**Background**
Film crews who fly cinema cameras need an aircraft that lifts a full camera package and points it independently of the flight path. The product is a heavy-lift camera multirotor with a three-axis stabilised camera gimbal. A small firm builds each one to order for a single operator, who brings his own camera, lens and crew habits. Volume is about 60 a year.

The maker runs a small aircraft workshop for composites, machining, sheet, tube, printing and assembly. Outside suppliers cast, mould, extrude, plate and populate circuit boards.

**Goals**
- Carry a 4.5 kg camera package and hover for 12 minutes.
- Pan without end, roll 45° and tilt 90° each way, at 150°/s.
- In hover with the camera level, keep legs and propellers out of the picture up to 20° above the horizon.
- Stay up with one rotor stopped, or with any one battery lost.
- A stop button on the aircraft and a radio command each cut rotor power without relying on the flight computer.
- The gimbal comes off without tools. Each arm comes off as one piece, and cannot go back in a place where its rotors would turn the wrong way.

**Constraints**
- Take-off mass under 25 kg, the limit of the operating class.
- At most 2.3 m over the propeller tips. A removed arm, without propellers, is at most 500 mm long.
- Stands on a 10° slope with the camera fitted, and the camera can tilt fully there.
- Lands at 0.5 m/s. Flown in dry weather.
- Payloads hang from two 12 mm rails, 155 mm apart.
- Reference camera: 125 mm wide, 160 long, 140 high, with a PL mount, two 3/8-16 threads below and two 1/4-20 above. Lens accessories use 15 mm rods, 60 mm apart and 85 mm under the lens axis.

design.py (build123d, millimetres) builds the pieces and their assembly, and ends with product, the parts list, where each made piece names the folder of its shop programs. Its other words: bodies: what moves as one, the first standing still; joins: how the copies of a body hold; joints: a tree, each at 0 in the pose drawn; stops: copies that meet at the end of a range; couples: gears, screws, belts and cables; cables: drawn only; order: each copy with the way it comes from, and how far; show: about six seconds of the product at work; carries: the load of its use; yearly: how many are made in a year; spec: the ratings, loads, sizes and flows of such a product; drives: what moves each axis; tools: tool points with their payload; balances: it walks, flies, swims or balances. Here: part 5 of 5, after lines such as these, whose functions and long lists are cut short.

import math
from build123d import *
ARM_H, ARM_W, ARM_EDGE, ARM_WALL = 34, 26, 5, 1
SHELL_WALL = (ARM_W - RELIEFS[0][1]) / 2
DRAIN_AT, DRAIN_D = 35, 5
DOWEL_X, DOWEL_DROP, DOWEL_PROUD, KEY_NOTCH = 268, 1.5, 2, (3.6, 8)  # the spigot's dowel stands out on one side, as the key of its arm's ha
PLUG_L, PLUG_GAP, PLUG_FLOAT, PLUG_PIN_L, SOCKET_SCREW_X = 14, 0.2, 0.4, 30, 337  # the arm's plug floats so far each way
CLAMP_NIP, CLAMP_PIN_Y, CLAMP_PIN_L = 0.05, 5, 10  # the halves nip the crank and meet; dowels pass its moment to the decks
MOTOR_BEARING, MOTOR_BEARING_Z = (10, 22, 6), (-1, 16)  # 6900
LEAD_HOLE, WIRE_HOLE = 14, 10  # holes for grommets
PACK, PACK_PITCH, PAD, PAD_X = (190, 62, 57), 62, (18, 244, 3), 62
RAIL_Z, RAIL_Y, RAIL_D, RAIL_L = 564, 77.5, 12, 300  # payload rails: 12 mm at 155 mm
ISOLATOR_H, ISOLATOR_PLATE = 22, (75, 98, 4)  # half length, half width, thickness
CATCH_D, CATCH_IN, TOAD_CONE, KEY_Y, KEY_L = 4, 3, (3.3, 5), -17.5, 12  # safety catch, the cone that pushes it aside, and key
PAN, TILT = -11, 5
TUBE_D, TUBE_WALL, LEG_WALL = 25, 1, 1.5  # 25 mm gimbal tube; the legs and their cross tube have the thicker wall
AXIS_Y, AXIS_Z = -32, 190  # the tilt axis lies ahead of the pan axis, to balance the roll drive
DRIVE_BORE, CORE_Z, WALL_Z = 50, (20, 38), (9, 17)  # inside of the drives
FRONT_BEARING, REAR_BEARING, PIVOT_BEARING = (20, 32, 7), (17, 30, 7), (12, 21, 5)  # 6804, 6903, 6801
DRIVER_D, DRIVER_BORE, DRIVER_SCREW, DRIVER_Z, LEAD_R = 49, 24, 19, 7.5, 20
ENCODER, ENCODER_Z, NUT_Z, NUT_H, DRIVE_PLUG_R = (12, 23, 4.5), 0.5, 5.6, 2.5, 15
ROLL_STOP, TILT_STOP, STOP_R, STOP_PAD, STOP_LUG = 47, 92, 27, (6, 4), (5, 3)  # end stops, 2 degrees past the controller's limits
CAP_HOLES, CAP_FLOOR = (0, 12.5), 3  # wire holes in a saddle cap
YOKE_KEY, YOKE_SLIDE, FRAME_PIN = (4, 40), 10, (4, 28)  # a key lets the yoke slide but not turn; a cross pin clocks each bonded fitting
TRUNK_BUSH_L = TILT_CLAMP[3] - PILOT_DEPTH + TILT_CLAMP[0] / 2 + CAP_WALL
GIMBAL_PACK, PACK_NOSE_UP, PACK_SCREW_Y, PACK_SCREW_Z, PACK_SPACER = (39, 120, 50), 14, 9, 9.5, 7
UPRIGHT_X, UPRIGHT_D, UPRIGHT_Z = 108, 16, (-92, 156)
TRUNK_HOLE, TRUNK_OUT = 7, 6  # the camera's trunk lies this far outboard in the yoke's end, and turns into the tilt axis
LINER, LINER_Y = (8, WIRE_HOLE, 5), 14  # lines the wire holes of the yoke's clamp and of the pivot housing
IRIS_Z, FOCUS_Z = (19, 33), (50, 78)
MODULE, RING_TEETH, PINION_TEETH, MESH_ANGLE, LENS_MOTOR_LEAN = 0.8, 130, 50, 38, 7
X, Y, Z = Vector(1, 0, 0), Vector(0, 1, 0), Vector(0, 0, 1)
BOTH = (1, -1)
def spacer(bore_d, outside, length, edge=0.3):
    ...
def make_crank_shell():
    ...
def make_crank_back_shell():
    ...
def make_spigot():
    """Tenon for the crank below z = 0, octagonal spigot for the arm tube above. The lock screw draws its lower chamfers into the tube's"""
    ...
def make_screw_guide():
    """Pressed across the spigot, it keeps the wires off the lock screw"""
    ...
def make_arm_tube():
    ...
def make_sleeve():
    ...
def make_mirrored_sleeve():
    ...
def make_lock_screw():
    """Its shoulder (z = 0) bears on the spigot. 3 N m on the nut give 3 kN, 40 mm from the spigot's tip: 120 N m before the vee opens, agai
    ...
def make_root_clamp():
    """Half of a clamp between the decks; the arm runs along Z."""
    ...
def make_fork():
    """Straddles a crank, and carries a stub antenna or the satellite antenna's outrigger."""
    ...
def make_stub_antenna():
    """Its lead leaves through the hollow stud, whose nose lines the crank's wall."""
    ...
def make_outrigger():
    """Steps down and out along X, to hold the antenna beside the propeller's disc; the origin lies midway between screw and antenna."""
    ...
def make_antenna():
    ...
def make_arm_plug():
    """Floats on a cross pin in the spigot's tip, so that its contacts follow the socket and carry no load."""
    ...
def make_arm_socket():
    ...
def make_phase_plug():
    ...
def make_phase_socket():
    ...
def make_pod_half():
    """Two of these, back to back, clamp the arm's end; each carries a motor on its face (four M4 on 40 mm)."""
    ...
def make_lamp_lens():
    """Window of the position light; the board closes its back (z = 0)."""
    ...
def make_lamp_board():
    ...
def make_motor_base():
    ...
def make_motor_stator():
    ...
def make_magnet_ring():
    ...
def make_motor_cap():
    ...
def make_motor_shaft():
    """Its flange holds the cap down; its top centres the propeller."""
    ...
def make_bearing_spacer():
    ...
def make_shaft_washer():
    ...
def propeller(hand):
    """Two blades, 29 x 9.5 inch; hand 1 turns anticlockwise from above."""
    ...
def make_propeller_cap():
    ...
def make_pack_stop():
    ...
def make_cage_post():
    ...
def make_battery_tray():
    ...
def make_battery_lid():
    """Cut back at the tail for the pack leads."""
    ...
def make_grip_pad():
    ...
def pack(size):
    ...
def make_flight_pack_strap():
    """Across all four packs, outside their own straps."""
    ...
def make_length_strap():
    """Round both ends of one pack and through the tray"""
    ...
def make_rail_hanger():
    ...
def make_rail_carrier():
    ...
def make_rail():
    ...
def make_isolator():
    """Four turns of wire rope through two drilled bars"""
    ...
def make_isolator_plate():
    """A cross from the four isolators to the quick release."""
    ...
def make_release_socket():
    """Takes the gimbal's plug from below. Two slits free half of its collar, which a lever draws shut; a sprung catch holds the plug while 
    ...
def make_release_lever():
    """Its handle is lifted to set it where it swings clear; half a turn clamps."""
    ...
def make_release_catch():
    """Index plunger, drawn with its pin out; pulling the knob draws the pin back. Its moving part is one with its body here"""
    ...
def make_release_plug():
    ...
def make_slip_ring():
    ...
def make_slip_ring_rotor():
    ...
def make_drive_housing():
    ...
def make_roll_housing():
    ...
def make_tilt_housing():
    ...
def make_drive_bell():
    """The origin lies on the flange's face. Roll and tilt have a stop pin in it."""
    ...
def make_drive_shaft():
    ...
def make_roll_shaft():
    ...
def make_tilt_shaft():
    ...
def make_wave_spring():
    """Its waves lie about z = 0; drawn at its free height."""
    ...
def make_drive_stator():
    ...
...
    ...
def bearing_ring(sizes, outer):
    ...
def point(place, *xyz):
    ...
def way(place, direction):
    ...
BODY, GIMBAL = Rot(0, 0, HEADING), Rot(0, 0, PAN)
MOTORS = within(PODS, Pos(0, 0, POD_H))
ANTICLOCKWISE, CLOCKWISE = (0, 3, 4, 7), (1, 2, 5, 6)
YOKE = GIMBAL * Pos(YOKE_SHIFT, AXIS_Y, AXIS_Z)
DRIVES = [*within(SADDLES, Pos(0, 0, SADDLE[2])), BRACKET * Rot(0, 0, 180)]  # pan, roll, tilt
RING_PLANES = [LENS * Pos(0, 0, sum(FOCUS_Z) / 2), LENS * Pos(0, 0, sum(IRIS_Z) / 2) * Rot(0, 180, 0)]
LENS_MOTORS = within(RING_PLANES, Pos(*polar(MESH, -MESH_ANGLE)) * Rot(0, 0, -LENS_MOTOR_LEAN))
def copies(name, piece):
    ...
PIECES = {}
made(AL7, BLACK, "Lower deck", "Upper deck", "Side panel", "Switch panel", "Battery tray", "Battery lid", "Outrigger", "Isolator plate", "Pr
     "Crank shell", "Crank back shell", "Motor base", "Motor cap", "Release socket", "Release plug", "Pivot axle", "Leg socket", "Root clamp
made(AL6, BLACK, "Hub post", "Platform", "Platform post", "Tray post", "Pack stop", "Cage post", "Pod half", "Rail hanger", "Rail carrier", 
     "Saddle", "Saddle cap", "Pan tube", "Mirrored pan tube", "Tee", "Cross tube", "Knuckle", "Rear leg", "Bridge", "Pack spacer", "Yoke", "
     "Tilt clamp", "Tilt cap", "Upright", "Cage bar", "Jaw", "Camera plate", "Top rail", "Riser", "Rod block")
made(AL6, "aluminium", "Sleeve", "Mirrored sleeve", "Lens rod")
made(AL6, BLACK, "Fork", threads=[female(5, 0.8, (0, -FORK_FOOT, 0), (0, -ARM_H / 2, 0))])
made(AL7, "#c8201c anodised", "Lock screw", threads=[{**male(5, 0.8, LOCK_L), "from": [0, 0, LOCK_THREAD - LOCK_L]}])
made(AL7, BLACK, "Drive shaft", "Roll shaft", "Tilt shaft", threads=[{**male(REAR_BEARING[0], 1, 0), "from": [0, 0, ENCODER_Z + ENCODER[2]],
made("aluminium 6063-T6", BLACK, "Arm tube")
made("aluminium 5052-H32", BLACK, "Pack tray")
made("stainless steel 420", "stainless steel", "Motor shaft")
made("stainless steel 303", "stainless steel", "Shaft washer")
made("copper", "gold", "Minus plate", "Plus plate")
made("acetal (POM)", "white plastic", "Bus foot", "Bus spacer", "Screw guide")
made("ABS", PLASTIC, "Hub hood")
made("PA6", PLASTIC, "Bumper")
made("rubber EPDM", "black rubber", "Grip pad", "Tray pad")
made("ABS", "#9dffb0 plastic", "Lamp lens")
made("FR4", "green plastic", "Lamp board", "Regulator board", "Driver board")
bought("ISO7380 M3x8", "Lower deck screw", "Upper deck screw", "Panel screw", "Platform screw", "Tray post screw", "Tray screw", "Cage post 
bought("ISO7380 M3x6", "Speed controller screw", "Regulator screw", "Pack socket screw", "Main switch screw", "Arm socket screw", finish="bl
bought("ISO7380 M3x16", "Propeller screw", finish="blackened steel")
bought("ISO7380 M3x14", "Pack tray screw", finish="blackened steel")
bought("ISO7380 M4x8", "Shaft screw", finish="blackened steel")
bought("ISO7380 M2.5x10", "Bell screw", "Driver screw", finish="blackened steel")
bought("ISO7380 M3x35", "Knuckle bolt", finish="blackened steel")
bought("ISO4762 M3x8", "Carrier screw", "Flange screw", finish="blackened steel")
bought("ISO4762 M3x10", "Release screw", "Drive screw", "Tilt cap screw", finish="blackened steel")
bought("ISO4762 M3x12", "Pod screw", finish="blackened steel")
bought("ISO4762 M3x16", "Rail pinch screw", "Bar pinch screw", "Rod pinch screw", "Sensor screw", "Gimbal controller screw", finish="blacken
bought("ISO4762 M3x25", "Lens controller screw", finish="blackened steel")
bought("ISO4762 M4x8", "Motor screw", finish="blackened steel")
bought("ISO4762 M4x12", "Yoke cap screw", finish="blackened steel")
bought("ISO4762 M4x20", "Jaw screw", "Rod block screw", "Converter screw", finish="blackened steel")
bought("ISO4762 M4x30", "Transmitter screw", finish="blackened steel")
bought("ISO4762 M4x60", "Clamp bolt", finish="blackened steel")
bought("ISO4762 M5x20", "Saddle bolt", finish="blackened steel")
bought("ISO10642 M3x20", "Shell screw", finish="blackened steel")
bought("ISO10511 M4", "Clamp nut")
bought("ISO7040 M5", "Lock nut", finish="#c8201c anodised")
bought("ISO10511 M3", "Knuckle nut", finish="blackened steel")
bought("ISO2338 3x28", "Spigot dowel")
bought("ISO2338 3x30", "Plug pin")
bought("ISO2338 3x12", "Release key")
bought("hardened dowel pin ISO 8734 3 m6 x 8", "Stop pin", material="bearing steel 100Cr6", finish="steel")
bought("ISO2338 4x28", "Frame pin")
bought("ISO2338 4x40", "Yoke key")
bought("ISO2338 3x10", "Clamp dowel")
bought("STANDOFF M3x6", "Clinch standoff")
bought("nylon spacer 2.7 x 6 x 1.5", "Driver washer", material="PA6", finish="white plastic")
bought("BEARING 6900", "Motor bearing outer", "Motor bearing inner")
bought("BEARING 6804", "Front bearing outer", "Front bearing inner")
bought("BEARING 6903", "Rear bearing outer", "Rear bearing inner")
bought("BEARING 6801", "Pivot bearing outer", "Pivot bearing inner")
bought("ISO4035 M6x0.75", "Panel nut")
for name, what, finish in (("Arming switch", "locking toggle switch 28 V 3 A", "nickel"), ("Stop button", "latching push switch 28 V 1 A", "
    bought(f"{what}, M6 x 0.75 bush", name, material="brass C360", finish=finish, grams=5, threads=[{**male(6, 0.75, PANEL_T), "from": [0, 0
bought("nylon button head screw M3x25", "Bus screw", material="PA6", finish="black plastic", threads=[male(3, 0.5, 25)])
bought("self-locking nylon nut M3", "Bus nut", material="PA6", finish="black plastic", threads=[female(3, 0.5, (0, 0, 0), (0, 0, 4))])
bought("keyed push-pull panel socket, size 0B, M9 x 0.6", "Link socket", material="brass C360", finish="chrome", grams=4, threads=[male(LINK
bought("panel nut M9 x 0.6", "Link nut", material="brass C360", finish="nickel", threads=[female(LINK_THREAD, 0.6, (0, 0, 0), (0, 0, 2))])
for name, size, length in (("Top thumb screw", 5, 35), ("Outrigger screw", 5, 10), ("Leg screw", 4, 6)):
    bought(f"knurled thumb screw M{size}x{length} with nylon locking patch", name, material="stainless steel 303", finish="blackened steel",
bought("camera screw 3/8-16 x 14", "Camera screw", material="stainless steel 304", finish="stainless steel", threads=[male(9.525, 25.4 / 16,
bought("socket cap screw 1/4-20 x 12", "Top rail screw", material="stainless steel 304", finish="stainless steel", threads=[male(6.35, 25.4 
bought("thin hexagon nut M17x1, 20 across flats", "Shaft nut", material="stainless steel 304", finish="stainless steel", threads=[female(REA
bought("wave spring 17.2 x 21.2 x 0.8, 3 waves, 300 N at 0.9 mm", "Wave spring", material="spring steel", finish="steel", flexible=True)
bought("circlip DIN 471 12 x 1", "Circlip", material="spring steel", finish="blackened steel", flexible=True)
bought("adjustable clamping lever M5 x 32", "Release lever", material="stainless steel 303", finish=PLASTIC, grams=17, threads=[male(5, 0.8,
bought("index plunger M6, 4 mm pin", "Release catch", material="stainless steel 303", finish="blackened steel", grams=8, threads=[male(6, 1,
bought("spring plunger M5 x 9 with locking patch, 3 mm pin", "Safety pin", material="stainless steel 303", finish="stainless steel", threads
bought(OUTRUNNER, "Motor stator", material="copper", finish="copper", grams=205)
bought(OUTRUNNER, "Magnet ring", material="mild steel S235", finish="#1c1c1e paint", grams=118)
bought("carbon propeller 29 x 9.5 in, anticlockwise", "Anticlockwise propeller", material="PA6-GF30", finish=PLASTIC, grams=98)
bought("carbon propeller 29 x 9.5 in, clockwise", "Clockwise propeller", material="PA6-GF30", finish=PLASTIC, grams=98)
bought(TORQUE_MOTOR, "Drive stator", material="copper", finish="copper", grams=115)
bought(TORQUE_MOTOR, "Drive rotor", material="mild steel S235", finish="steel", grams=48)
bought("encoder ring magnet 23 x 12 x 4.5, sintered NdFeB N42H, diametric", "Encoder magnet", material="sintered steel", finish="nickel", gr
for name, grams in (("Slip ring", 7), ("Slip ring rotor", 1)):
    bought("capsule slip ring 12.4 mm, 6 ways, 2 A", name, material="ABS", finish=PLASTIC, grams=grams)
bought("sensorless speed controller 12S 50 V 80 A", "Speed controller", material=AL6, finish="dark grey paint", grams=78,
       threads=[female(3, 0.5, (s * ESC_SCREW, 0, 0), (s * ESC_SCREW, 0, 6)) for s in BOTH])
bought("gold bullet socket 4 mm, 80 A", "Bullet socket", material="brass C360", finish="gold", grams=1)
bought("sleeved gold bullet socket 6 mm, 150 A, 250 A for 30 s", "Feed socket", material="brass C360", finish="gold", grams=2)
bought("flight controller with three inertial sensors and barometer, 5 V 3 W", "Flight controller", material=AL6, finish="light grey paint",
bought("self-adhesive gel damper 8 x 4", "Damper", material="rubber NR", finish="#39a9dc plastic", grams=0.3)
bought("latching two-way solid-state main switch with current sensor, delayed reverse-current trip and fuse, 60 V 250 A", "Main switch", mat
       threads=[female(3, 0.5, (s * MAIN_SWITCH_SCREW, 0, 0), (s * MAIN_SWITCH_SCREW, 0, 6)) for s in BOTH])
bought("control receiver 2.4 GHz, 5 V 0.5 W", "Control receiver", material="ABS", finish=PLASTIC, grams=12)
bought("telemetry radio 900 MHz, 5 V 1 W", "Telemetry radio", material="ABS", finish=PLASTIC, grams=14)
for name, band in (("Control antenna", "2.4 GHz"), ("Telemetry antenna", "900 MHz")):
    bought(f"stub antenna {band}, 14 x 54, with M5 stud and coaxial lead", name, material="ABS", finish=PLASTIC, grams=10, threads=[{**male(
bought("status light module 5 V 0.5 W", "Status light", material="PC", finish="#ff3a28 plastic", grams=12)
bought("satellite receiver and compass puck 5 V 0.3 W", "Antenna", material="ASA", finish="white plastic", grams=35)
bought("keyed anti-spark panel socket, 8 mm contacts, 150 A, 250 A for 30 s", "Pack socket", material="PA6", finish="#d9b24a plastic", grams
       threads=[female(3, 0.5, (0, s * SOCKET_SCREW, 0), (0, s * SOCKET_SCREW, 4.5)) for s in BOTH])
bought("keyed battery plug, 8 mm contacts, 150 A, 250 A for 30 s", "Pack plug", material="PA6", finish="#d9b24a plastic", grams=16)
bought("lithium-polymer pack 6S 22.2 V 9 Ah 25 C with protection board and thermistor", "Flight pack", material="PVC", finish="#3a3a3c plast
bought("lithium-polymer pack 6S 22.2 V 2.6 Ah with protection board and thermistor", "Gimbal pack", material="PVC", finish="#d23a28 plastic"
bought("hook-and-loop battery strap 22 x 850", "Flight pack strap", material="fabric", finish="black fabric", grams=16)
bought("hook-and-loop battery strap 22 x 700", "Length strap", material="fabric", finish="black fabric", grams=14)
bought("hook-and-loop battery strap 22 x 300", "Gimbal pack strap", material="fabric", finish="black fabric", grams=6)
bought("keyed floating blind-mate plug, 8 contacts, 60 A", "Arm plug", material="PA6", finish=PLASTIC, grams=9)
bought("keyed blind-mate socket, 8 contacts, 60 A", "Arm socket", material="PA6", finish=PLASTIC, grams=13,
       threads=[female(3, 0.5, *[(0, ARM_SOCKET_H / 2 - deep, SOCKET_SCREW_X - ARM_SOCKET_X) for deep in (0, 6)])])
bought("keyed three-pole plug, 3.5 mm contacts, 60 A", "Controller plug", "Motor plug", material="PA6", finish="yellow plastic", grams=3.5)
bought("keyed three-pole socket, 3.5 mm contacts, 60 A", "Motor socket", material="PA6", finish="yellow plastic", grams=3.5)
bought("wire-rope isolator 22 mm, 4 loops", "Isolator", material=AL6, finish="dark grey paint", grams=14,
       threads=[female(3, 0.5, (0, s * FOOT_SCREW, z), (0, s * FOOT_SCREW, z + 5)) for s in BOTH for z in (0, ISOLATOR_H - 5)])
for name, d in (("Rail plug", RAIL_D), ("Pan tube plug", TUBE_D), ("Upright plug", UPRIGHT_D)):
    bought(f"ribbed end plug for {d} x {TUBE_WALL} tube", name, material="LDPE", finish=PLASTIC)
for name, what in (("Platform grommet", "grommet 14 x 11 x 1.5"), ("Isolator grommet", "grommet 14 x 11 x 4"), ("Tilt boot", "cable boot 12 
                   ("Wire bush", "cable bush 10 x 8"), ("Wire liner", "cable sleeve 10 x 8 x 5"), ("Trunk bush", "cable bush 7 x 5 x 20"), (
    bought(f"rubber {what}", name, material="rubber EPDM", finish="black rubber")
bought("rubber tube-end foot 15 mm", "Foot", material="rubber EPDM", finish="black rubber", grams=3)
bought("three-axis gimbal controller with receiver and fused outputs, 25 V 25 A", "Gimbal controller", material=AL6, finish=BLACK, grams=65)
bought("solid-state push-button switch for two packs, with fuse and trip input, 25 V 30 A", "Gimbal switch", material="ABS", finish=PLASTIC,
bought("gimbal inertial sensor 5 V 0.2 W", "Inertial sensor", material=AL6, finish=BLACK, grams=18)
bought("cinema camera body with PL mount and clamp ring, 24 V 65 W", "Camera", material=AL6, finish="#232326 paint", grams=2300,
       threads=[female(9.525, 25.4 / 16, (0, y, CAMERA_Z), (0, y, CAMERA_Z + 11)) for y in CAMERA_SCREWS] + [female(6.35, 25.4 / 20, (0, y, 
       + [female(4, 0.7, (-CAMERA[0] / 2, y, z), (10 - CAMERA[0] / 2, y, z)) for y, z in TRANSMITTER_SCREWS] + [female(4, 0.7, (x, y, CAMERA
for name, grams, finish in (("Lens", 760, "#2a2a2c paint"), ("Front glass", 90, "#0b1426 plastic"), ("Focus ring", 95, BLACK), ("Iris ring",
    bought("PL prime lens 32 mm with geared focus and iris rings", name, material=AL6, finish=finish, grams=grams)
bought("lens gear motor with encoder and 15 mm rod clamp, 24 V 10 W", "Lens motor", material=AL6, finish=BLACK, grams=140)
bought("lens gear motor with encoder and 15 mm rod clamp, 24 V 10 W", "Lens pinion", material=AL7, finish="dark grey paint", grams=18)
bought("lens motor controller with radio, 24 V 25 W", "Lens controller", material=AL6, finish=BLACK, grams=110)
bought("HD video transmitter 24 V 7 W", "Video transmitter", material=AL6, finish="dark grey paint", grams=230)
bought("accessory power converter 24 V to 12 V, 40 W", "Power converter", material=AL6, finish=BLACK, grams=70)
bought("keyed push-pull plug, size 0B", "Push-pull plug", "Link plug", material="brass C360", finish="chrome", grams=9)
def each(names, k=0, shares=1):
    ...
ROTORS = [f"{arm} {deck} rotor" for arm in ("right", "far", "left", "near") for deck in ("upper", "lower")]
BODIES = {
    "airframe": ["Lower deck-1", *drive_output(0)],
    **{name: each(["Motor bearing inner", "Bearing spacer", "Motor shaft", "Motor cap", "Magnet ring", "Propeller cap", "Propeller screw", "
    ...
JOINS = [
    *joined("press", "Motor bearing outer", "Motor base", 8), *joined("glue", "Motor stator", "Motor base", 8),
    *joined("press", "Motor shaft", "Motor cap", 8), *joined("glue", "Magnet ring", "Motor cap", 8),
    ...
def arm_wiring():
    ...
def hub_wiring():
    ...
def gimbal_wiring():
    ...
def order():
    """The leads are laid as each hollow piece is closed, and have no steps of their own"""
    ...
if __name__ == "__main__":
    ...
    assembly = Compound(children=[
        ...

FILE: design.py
        *copies("Tray post screw", button_screw(3, 8)),  # Tray post screw
        *copies("Battery tray", make_battery_tray()),  # Battery tray
        *copies("Tray screw", button_screw(3, 8)),  # Tray screw
        *copies("Cage post", make_cage_post()),  # Cage post
        *copies("Cage post screw", button_screw(3, 8)),  # Cage post screw
        *copies("Battery lid", make_battery_lid()),  # Battery lid
        *copies("Lid screw", button_screw(3, 8)),  # Lid screw
        *copies("Grip pad", make_grip_pad()),  # Grip pad
        *copies("Pack stop", make_pack_stop()),  # Pack stop
        *copies("Pack stop screw", button_screw(3, 8)),  # Pack stop screw
        *copies("Flight pack", pack(PACK)),  # Flight pack
        *copies("Length strap", make_length_strap()),  # Length strap
        *copies("Flight pack strap", make_flight_pack_strap()),  # Flight pack strap
        *copies("Root clamp", make_root_clamp()),  # Root clamp
        *copies("Clamp dowel", dowel(3, CLAMP_PIN_L)),  # Clamp dowel
        *copies("Clamp bolt", cap_screw(4, 60)),  # Clamp bolt
        *copies("Clamp nut", nut(4, 7, 3.2, 5)),  # Clamp nut
        *copies("Crank shell", make_crank_shell()),  # Crank shell
        *copies("Crank back shell", make_crank_back_shell()),  # Crank back shell
        *copies("Shell screw", countersunk_screw(3, 20)),  # Shell screw
        *copies("Spigot", make_spigot()),  # Spigot
        *copies("Spigot dowel", dowel(3, ARM_W + DOWEL_PROUD)),  # Spigot dowel
        *copies("Screw guide", make_screw_guide()),  # Screw guide
        *copies("Arm plug", make_arm_plug()),  # Arm plug
        *copies("Plug pin", dowel(3, PLUG_PIN_L)),  # Plug pin
        *copies("Fork", make_fork()),  # Fork
        *copies("Control antenna", make_stub_antenna()),  # Control antenna
        *copies("Telemetry antenna", make_stub_antenna()),  # Telemetry antenna
        *copies("Antenna grommet", grommet(DRAIN_D, SHELL_WALL, 2.5, lips=1)),  # Antenna grommet
        *copies("Outrigger", make_outrigger()),  # Outrigger
        *copies("Outrigger screw", thumb_screw(5, 10, 16)),  # Outrigger screw
        *copies("Antenna", make_antenna()),  # Antenna
        *copies("Arm tube", make_arm_tube()),  # Arm tube
        *copies("Sleeve", make_sleeve()),  # Sleeve
        *copies("Mirrored sleeve", make_mirrored_sleeve()),  # Mirrored sleeve
        *copies("Arm socket", make_arm_socket()),  # Arm socket
        *copies("Arm socket screw", button_screw(3, 6)),  # Arm socket screw
        *copies("Motor socket", make_phase_socket()),  # Motor socket
        *copies("Motor plug", make_phase_plug()),  # Motor plug
        *copies("Lock screw", make_lock_screw()),  # Lock screw
        *copies("Lock nut", nut(5, 8, 4.7, 6.2)),  # Lock nut
        *copies("Pod half", make_pod_half()),  # Pod half
        *copies("Pod screw", cap_screw(3, 12)),  # Pod screw
        *copies("Lamp lens", make_lamp_lens()),  # Lamp lens
        *copies("Lamp board", make_lamp_board()),  # Lamp board
        *copies("Motor base", make_motor_base()),  # Motor base
        *copies("Motor screw", cap_screw(4, 8)),  # Motor screw
        *copies("Motor stator", make_motor_stator()),  # Motor stator
        *copies("Motor bearing outer", bearing_ring(MOTOR_BEARING, True)),  # Motor bearing outer
        *copies("Motor bearing inner", bearing_ring(MOTOR_BEARING, False)),  # Motor bearing inner
        *copies("Bearing spacer", make_bearing_spacer()),  # Bearing spacer
        *copies("Motor shaft", make_motor_shaft()),  # Motor shaft
        *copies("Motor cap", make_motor_cap()),  # Motor cap
        *copies("Magnet ring", make_magnet_ring()),  # Magnet ring
        *copies("Shaft washer", make_shaft_washer()),  # Shaft washer
        *copies("Shaft screw", button_screw(4, 8)),  # Shaft screw
        *copies("Anticlockwise propeller", propeller(1)),  # Anticlockwise propeller
        *copies("Clockwise propeller", propeller(-1)),  # Clockwise propeller
        *copies("Propeller cap", make_propeller_cap()),  # Propeller cap
        *copies("Propeller screw", button_screw(3, 16)),  # Propeller screw
        *copies("Rail hanger", make_rail_hanger()),  # Rail hanger
        *copies("Hanger screw", button_screw(3, 8)),  # Hanger screw
        *copies("Rail", make_rail()),  # Rail
        *copies("Rail plug", tube_plug(RAIL_D)),  # Rail plug
        *copies("Rail carrier", make_rail_carrier()),  # Rail carrier
        *copies("Rail pinch screw", cap_screw(3, 16)),  # Rail pinch screw
        *copies("Carrier screw", cap_screw(3, 8)),  # Carrier screw
        *copies("Isolator", make_isolator()),  # Isolator
        *copies("Isolator plate", make_isolator_plate()),  # Isolator plate
        *copies("Isolator grommet", grommet(LEAD_HOLE, ISOLATOR_PLATE[2], 11)),  # Isolator grommet
        *copies("Isolator screw", button_screw(3, 8)),  # Isolator screw
        *copies("Release socket", make_release_socket()),  # Release socket
        *copies("Release screw", cap_screw(3, 10)),  # Release screw
        *copies("Release lever", make_release_lever()),  # Release lever
        *copies("Release catch", make_release_catch()),  # Release catch
        *copies("Release plug", make_release_plug()),  # Release plug
        *copies("Release key", dowel(3, KEY_L)),  # Release key
        *copies("Slip ring", make_slip_ring()),  # Slip ring
        *copies("Slip ring rotor", make_slip_ring_rotor()),  # Slip ring rotor
        *copies("Drive housing", make_drive_housing()),  # Drive housing
        *copies("Roll housing", make_roll_housing()),  # Roll housing
        *copies("Tilt housing", make_tilt_housing()),  # Tilt housing
        *copies("Drive stator", make_drive_stator()),  # Drive stator
        *copies("Drive bell", make_drive_bell()),  # Drive bell
        *copies("Bell screw", button_screw(2.5, 10)),  # Bell screw
        *copies("Stop pin", dowel(3, 8)),  # Stop pin
        *copies("Stop pad", spacer(2.94, *STOP_PAD)),  # Stop pad
        *copies("Front bearing outer", bearing_ring(FRONT_BEARING, True)),  # Front bearing outer
        *copies("Front bearing inner", bearing_ring(FRONT_BEARING, False)),  # Front bearing inner
        *copies("Rear bearing outer", bearing_ring(REAR_BEARING, True)),  # Rear bearing outer
        *copies("Rear bearing inner", bearing_ring(REAR_BEARING, False)),  # Rear bearing inner
        *copies("Drive shaft", make_drive_shaft()),  # Drive shaft
        *copies("Roll shaft", make_roll_shaft()),  # Roll shaft
        *copies("Tilt shaft", make_tilt_shaft()),  # Tilt shaft
        *copies("Drive rotor", make_drive_rotor()),  # Drive rotor
        *copies("Encoder magnet", make_encoder_magnet()),  # Encoder magnet
        *copies("Wave spring", make_wave_spring()),  # Wave spring
        *copies("Shaft nut", nut(REAR_BEARING[0], 20, NUT_H)),  # Shaft nut
        *copies("Driver washer", spacer(2.7, 6, WALL_Z[0] - DRIVER_Z, 0.1)),  # Driver washer
        *copies("Driver board", make_driver_board()),  # Driver board
        *copies("Driver screw", button_screw(2.5, 10)),  # Driver screw
        *copies("Drive screw", cap_screw(3, 10)),  # Drive screw
        *copies("Flange screw", cap_screw(3, 8)),  # Flange screw
        *copies("Saddle", make_saddle()),  # Saddle
        *copies("Saddle cap", make_saddle_cap()),  # Saddle cap
        *copies("Saddle bolt", cap_screw(5, 20)),  # Saddle bolt
        *copies("Pan tube", make_pan_tube()),  # Pan tube
        *copies("Mirrored pan tube", make_mirrored_pan_tube()),  # Mirrored pan tube
        *copies("Wire bush", grommet(WIRE_HOLE, CAP_FLOOR, 8, lips=1)),  # Wire bush
        *copies("Pan tube plug", tube_plug(TUBE_D)),  # Pan tube plug
        *copies("Tee", make_tee()),  # Tee
        *copies("Cross tube", make_cross_tube()),  # Cross tube
        *copies("Frame pin", dowel(*FRAME_PIN)),  # Frame pin
        *copies("Knuckle", make_knuckle()),  # Knuckle
        *copies("Knuckle bolt", button_screw(3, 35)),  # Knuckle bolt
        *copies("Knuckle nut", nut(3, 5.5, 2.4, 4)),  # Knuckle nut
        *copies("Leg socket", make_leg_socket()),  # Leg socket
        *copies("Front leg", make_front_leg()),  # Front leg
        *copies("Bridge", make_bridge()),  # Bridge
        *copies("Rear leg", make_rear_leg()),  # Rear leg
        *copies("Foot", make_foot()),  # Foot
        *copies("Leg screw", thumb_screw(4, 6, 12)),  # Leg screw
        *copies("Pack spacer", make_pack_spacer()),  # Pack spacer
        *copies("Pack tray", make_pack_tray()),  # Pack tray
        *copies("Pack tray screw", button_screw(3, 14)),  # Pack tray screw
        *copies("Tray pad", make_tray_pad()),  # Tray pad
        *copies("Gimbal pack", pack(GIMBAL_PACK)),  # Gimbal pack
        *copies("Gimbal pack strap", make_gimbal_pack_strap()),  # Gimbal pack strap
        *copies("Gimbal controller", make_gimbal_controller()),  # Gimbal controller
        *copies("Gimbal controller screw", cap_screw(3, 16)),  # Gimbal controller screw
        *copies("Gimbal switch", make_gimbal_switch()),  # Gimbal switch
        *copies("Yoke clamp", make_yoke_clamp()),  # Yoke clamp
        *copies("Yoke cap", make_yoke_cap()),  # Yoke cap
        *copies("Yoke cap screw", cap_screw(4, 12)),  # Yoke cap screw
        *copies("Yoke", make_yoke()),  # Yoke
        *copies("Yoke key", dowel(*YOKE_KEY)),  # Yoke key
        *copies("Tilt bracket", make_tilt_bracket()),  # Tilt bracket
        *copies("Tilt boot", make_tilt_boot()),  # Tilt boot
        *copies("Pivot housing", make_pivot_housing()),  # Pivot housing
        *copies("Wire liner", spacer(*LINER)),  # Wire liner
        *copies("Pivot bearing outer", bearing_ring(PIVOT_BEARING, True)),  # Pivot bearing outer
        *copies("Pivot bearing inner", bearing_ring(PIVOT_BEARING, False)),  # Pivot bearing inner
        *copies("Pivot axle", make_pivot_axle()),  # Pivot axle
        *copies("Circlip", make_circlip()),  # Circlip
        *copies("Tilt clamp", make_tilt_clamp()),  # Tilt clamp
        *copies("Tilt cap", make_tilt_cap()),  # Tilt cap
        *copies("Tilt cap screw", cap_screw(3, 10)),  # Tilt cap screw
        *copies("Trunk bush", grommet(TRUNK_HOLE, TRUNK_BUSH_L, 5, lips=1)),  # Trunk bush
        *copies("Upright", make_upright()),  # Upright
        *copies("Upright plug", tube_plug(UPRIGHT_D)),  # Upright plug
        *copies("Bumper", make_bumper()),  # Bumper
        *copies("Cage bar", make_cage_bar()),  # Cage bar
        *copies("Bar pinch screw", cap_screw(3, 16)),  # Bar pinch screw
        *copies("Jaw", make_jaw()),  # Jaw
        *copies("Jaw screw", cap_screw(4, 20)),  # Jaw screw
        *copies("Camera plate", make_camera_plate()),  # Camera plate
        *copies("Safety pin", make_safety_pin()),  # Safety pin
        *copies("Camera screw", button_screw(9.525, 14)),  # Camera screw
        *copies("Camera", make_camera()),  # Camera
        *copies("Top rail", make_top_rail()),  # Top rail
        *copies("Top rail screw", cap_screw(6.35, 12)),  # Top rail screw
        *copies("Riser", make_riser()),  # Riser
        *copies("Top thumb screw", thumb_screw(5, 35, 20)),  # Top thumb screw
        *copies("Rod block", make_rod_block()),  # Rod block
        *copies("Rod block screw", cap_screw(4, 20)),  # Rod block screw
        *copies("Rod pinch screw", cap_screw(3, 16)),  # Rod pinch screw
        *copies("Lens rod", make_lens_rod()),  # Lens rod
        *copies("Lens", make_lens()),  # Lens
        *copies("Front glass", make_front_glass()),  # Front glass
        *copies("Focus ring", lens_ring(FOCUS_Z)),  # Focus ring
        *copies("Iris ring", lens_ring(IRIS_Z)),  # Iris ring
        *copies("Lens motor", make_lens_motor()),  # Lens motor
        *copies("Lens pinion", make_lens_pinion()),  # Lens pinion
        *copies("Video transmitter", make_transmitter()),  # Video transmitter
        *copies("Transmitter screw", cap_screw(4, 30)),  # Transmitter screw
        *copies("Power converter", make_power_converter()),  # Power converter
        *copies("Converter screw", cap_screw(4, 20)),  # Converter screw
        *copies("Inertial sensor", make_inertial_sensor()),  # Inertial sensor
        *copies("Sensor screw", cap_screw(3, 16)),  # Sensor screw
        *copies("Lens controller", make_lens_controller()),  # Lens controller
        *copies("Lens controller screw", cap_screw(3, 25)),  # Lens controller screw
        *copies("Push-pull plug", make_lemo_plug()),  # Push-pull plug
    ])


def hinge(name, on, moves, place, axis=Z, **more):
    return {"name": name, "type": "hinge", "on": on, "moves": moves, "at": list(place.position), "axis": list(way(place, axis)), **more}


SPINS = {name: 1 if k in ANTICLOCKWISE else -1 for k, name in enumerate(ROTORS)}
LENS_RATIO = -RING_TEETH / PINION_TEETH


def flying(turns, seconds, **gimbal):
    return {"move": {**{name: 360 * turns * sense for name, sense in SPINS.items()}, **gimbal}, "seconds": seconds, "steady": True}

product = {
    "name": "Heavy-lift coaxial cinema multirotor with three-axis gimbal",
    "yearly": 60,
    "pieces": PIECES,
    "bodies": BODIES,
    "joins": JOINS,
    "joints": [  # the controller keeps roll to 45 degrees and tilt to 90, short of their stops; the sliding clamps, arm couplings and quick release are set and locked, and are no joints here
        *[hinge(name, "airframe", name, Pos(MOTORS[k].position)) for k, name in enumerate(ROTORS)],
        hinge("pan", "airframe", "pan frame", DRIVES[0]),
        hinge("roll", "pan frame", "yoke", DRIVES[1], range=[-ROLL_STOP, ROLL_STOP]),
        hinge("tilt", "yoke", "cage", YOKE, X, range=[-TILT_STOP - TILT, TILT_STOP - TILT]),
        hinge("focus", "cage", "focus ring", RING_PLANES[0], range=[-150, 150]),
        hinge("focus motor", "cage", "focus pinion", LENS_MOTORS[0]),
        hinge("iris", "cage", "iris ring", RING_PLANES[1], range=[-45, 45]),
        hinge("iris motor", "cage", "iris pinion", LENS_MOTORS[1]),
    ],
    "stops": [*[{"joint": "roll", "at": s * ROLL_STOP, "between": ["Yoke clamp-1", "Stop pad-1"]} for s in BOTH],
              *[{"joint": "tilt", "at": s * TILT_STOP - TILT, "between": ["Tilt clamp-1", "Stop pad-2"]} for s in BOTH]],
    "couples": [{"follows": "focus motor", "drive": "focus", "ratio": LENS_RATIO, "between": ["Lens pinion-1", "Focus ring-1"]},
                {"follows": "iris motor", "drive": "iris", "ratio": LENS_RATIO, "between": ["Lens pinion-2", "Iris ring-1"]}],
    "drives": [
        *[{"joint": name, "by": each(["Motor stator", "Magnet ring"], k, 8), "rated": 1.9, "peak": 4.2, "speed": 27000} for k, name in enumerate(ROTORS)],
        *[{"joint": name, "by": each(["Drive stator", "Drive rotor"], k, 3), "rated": 0.69, "peak": 2, "speed": 150} for k, name in enumerate(("pan", "roll", "tilt"))],
        *[{"joint": name, "by": each(["Lens motor", "Lens pinion"], k, 2), "rated": 0.65, "peak": 1.3, "speed": 200} for k, name in enumerate(("focus", "iris"))],
    ],
    "tools": [{"on": "Camera plate-1", "at": list(point(GIMBAL, 0, AXIS_Y, AXIS_Z)), "payload_kg": 4.5}],
    "balances": True,
    "carries": [{"on": ["Camera plate-1"], "newtons": 45}],
    "cables": [*arm_wiring(), *hub_wiring(), *gimbal_wiring()],
    "order": order(),
    "show": [flying(3, 1.5, pan=60, tilt=35, focus=100), flying(6, 1.5, pan=120, tilt=70, roll=25, iris=35), flying(9, 1.5, pan=-30, tilt=-30, roll=-25, focus=-100, iris=-30),
             flying(12, 1.5, pan=0, tilt=0, roll=0, focus=0, iris=0)],
    "spec": {"grams": 24600, "volts": 44.4, "watts": 3000, "run_hours": 0.2,
             "loads": [{"on": "Motor base-1", "newtons": 160, "way": [0, 0, 1]}]},  # peak thrust of one pod
}
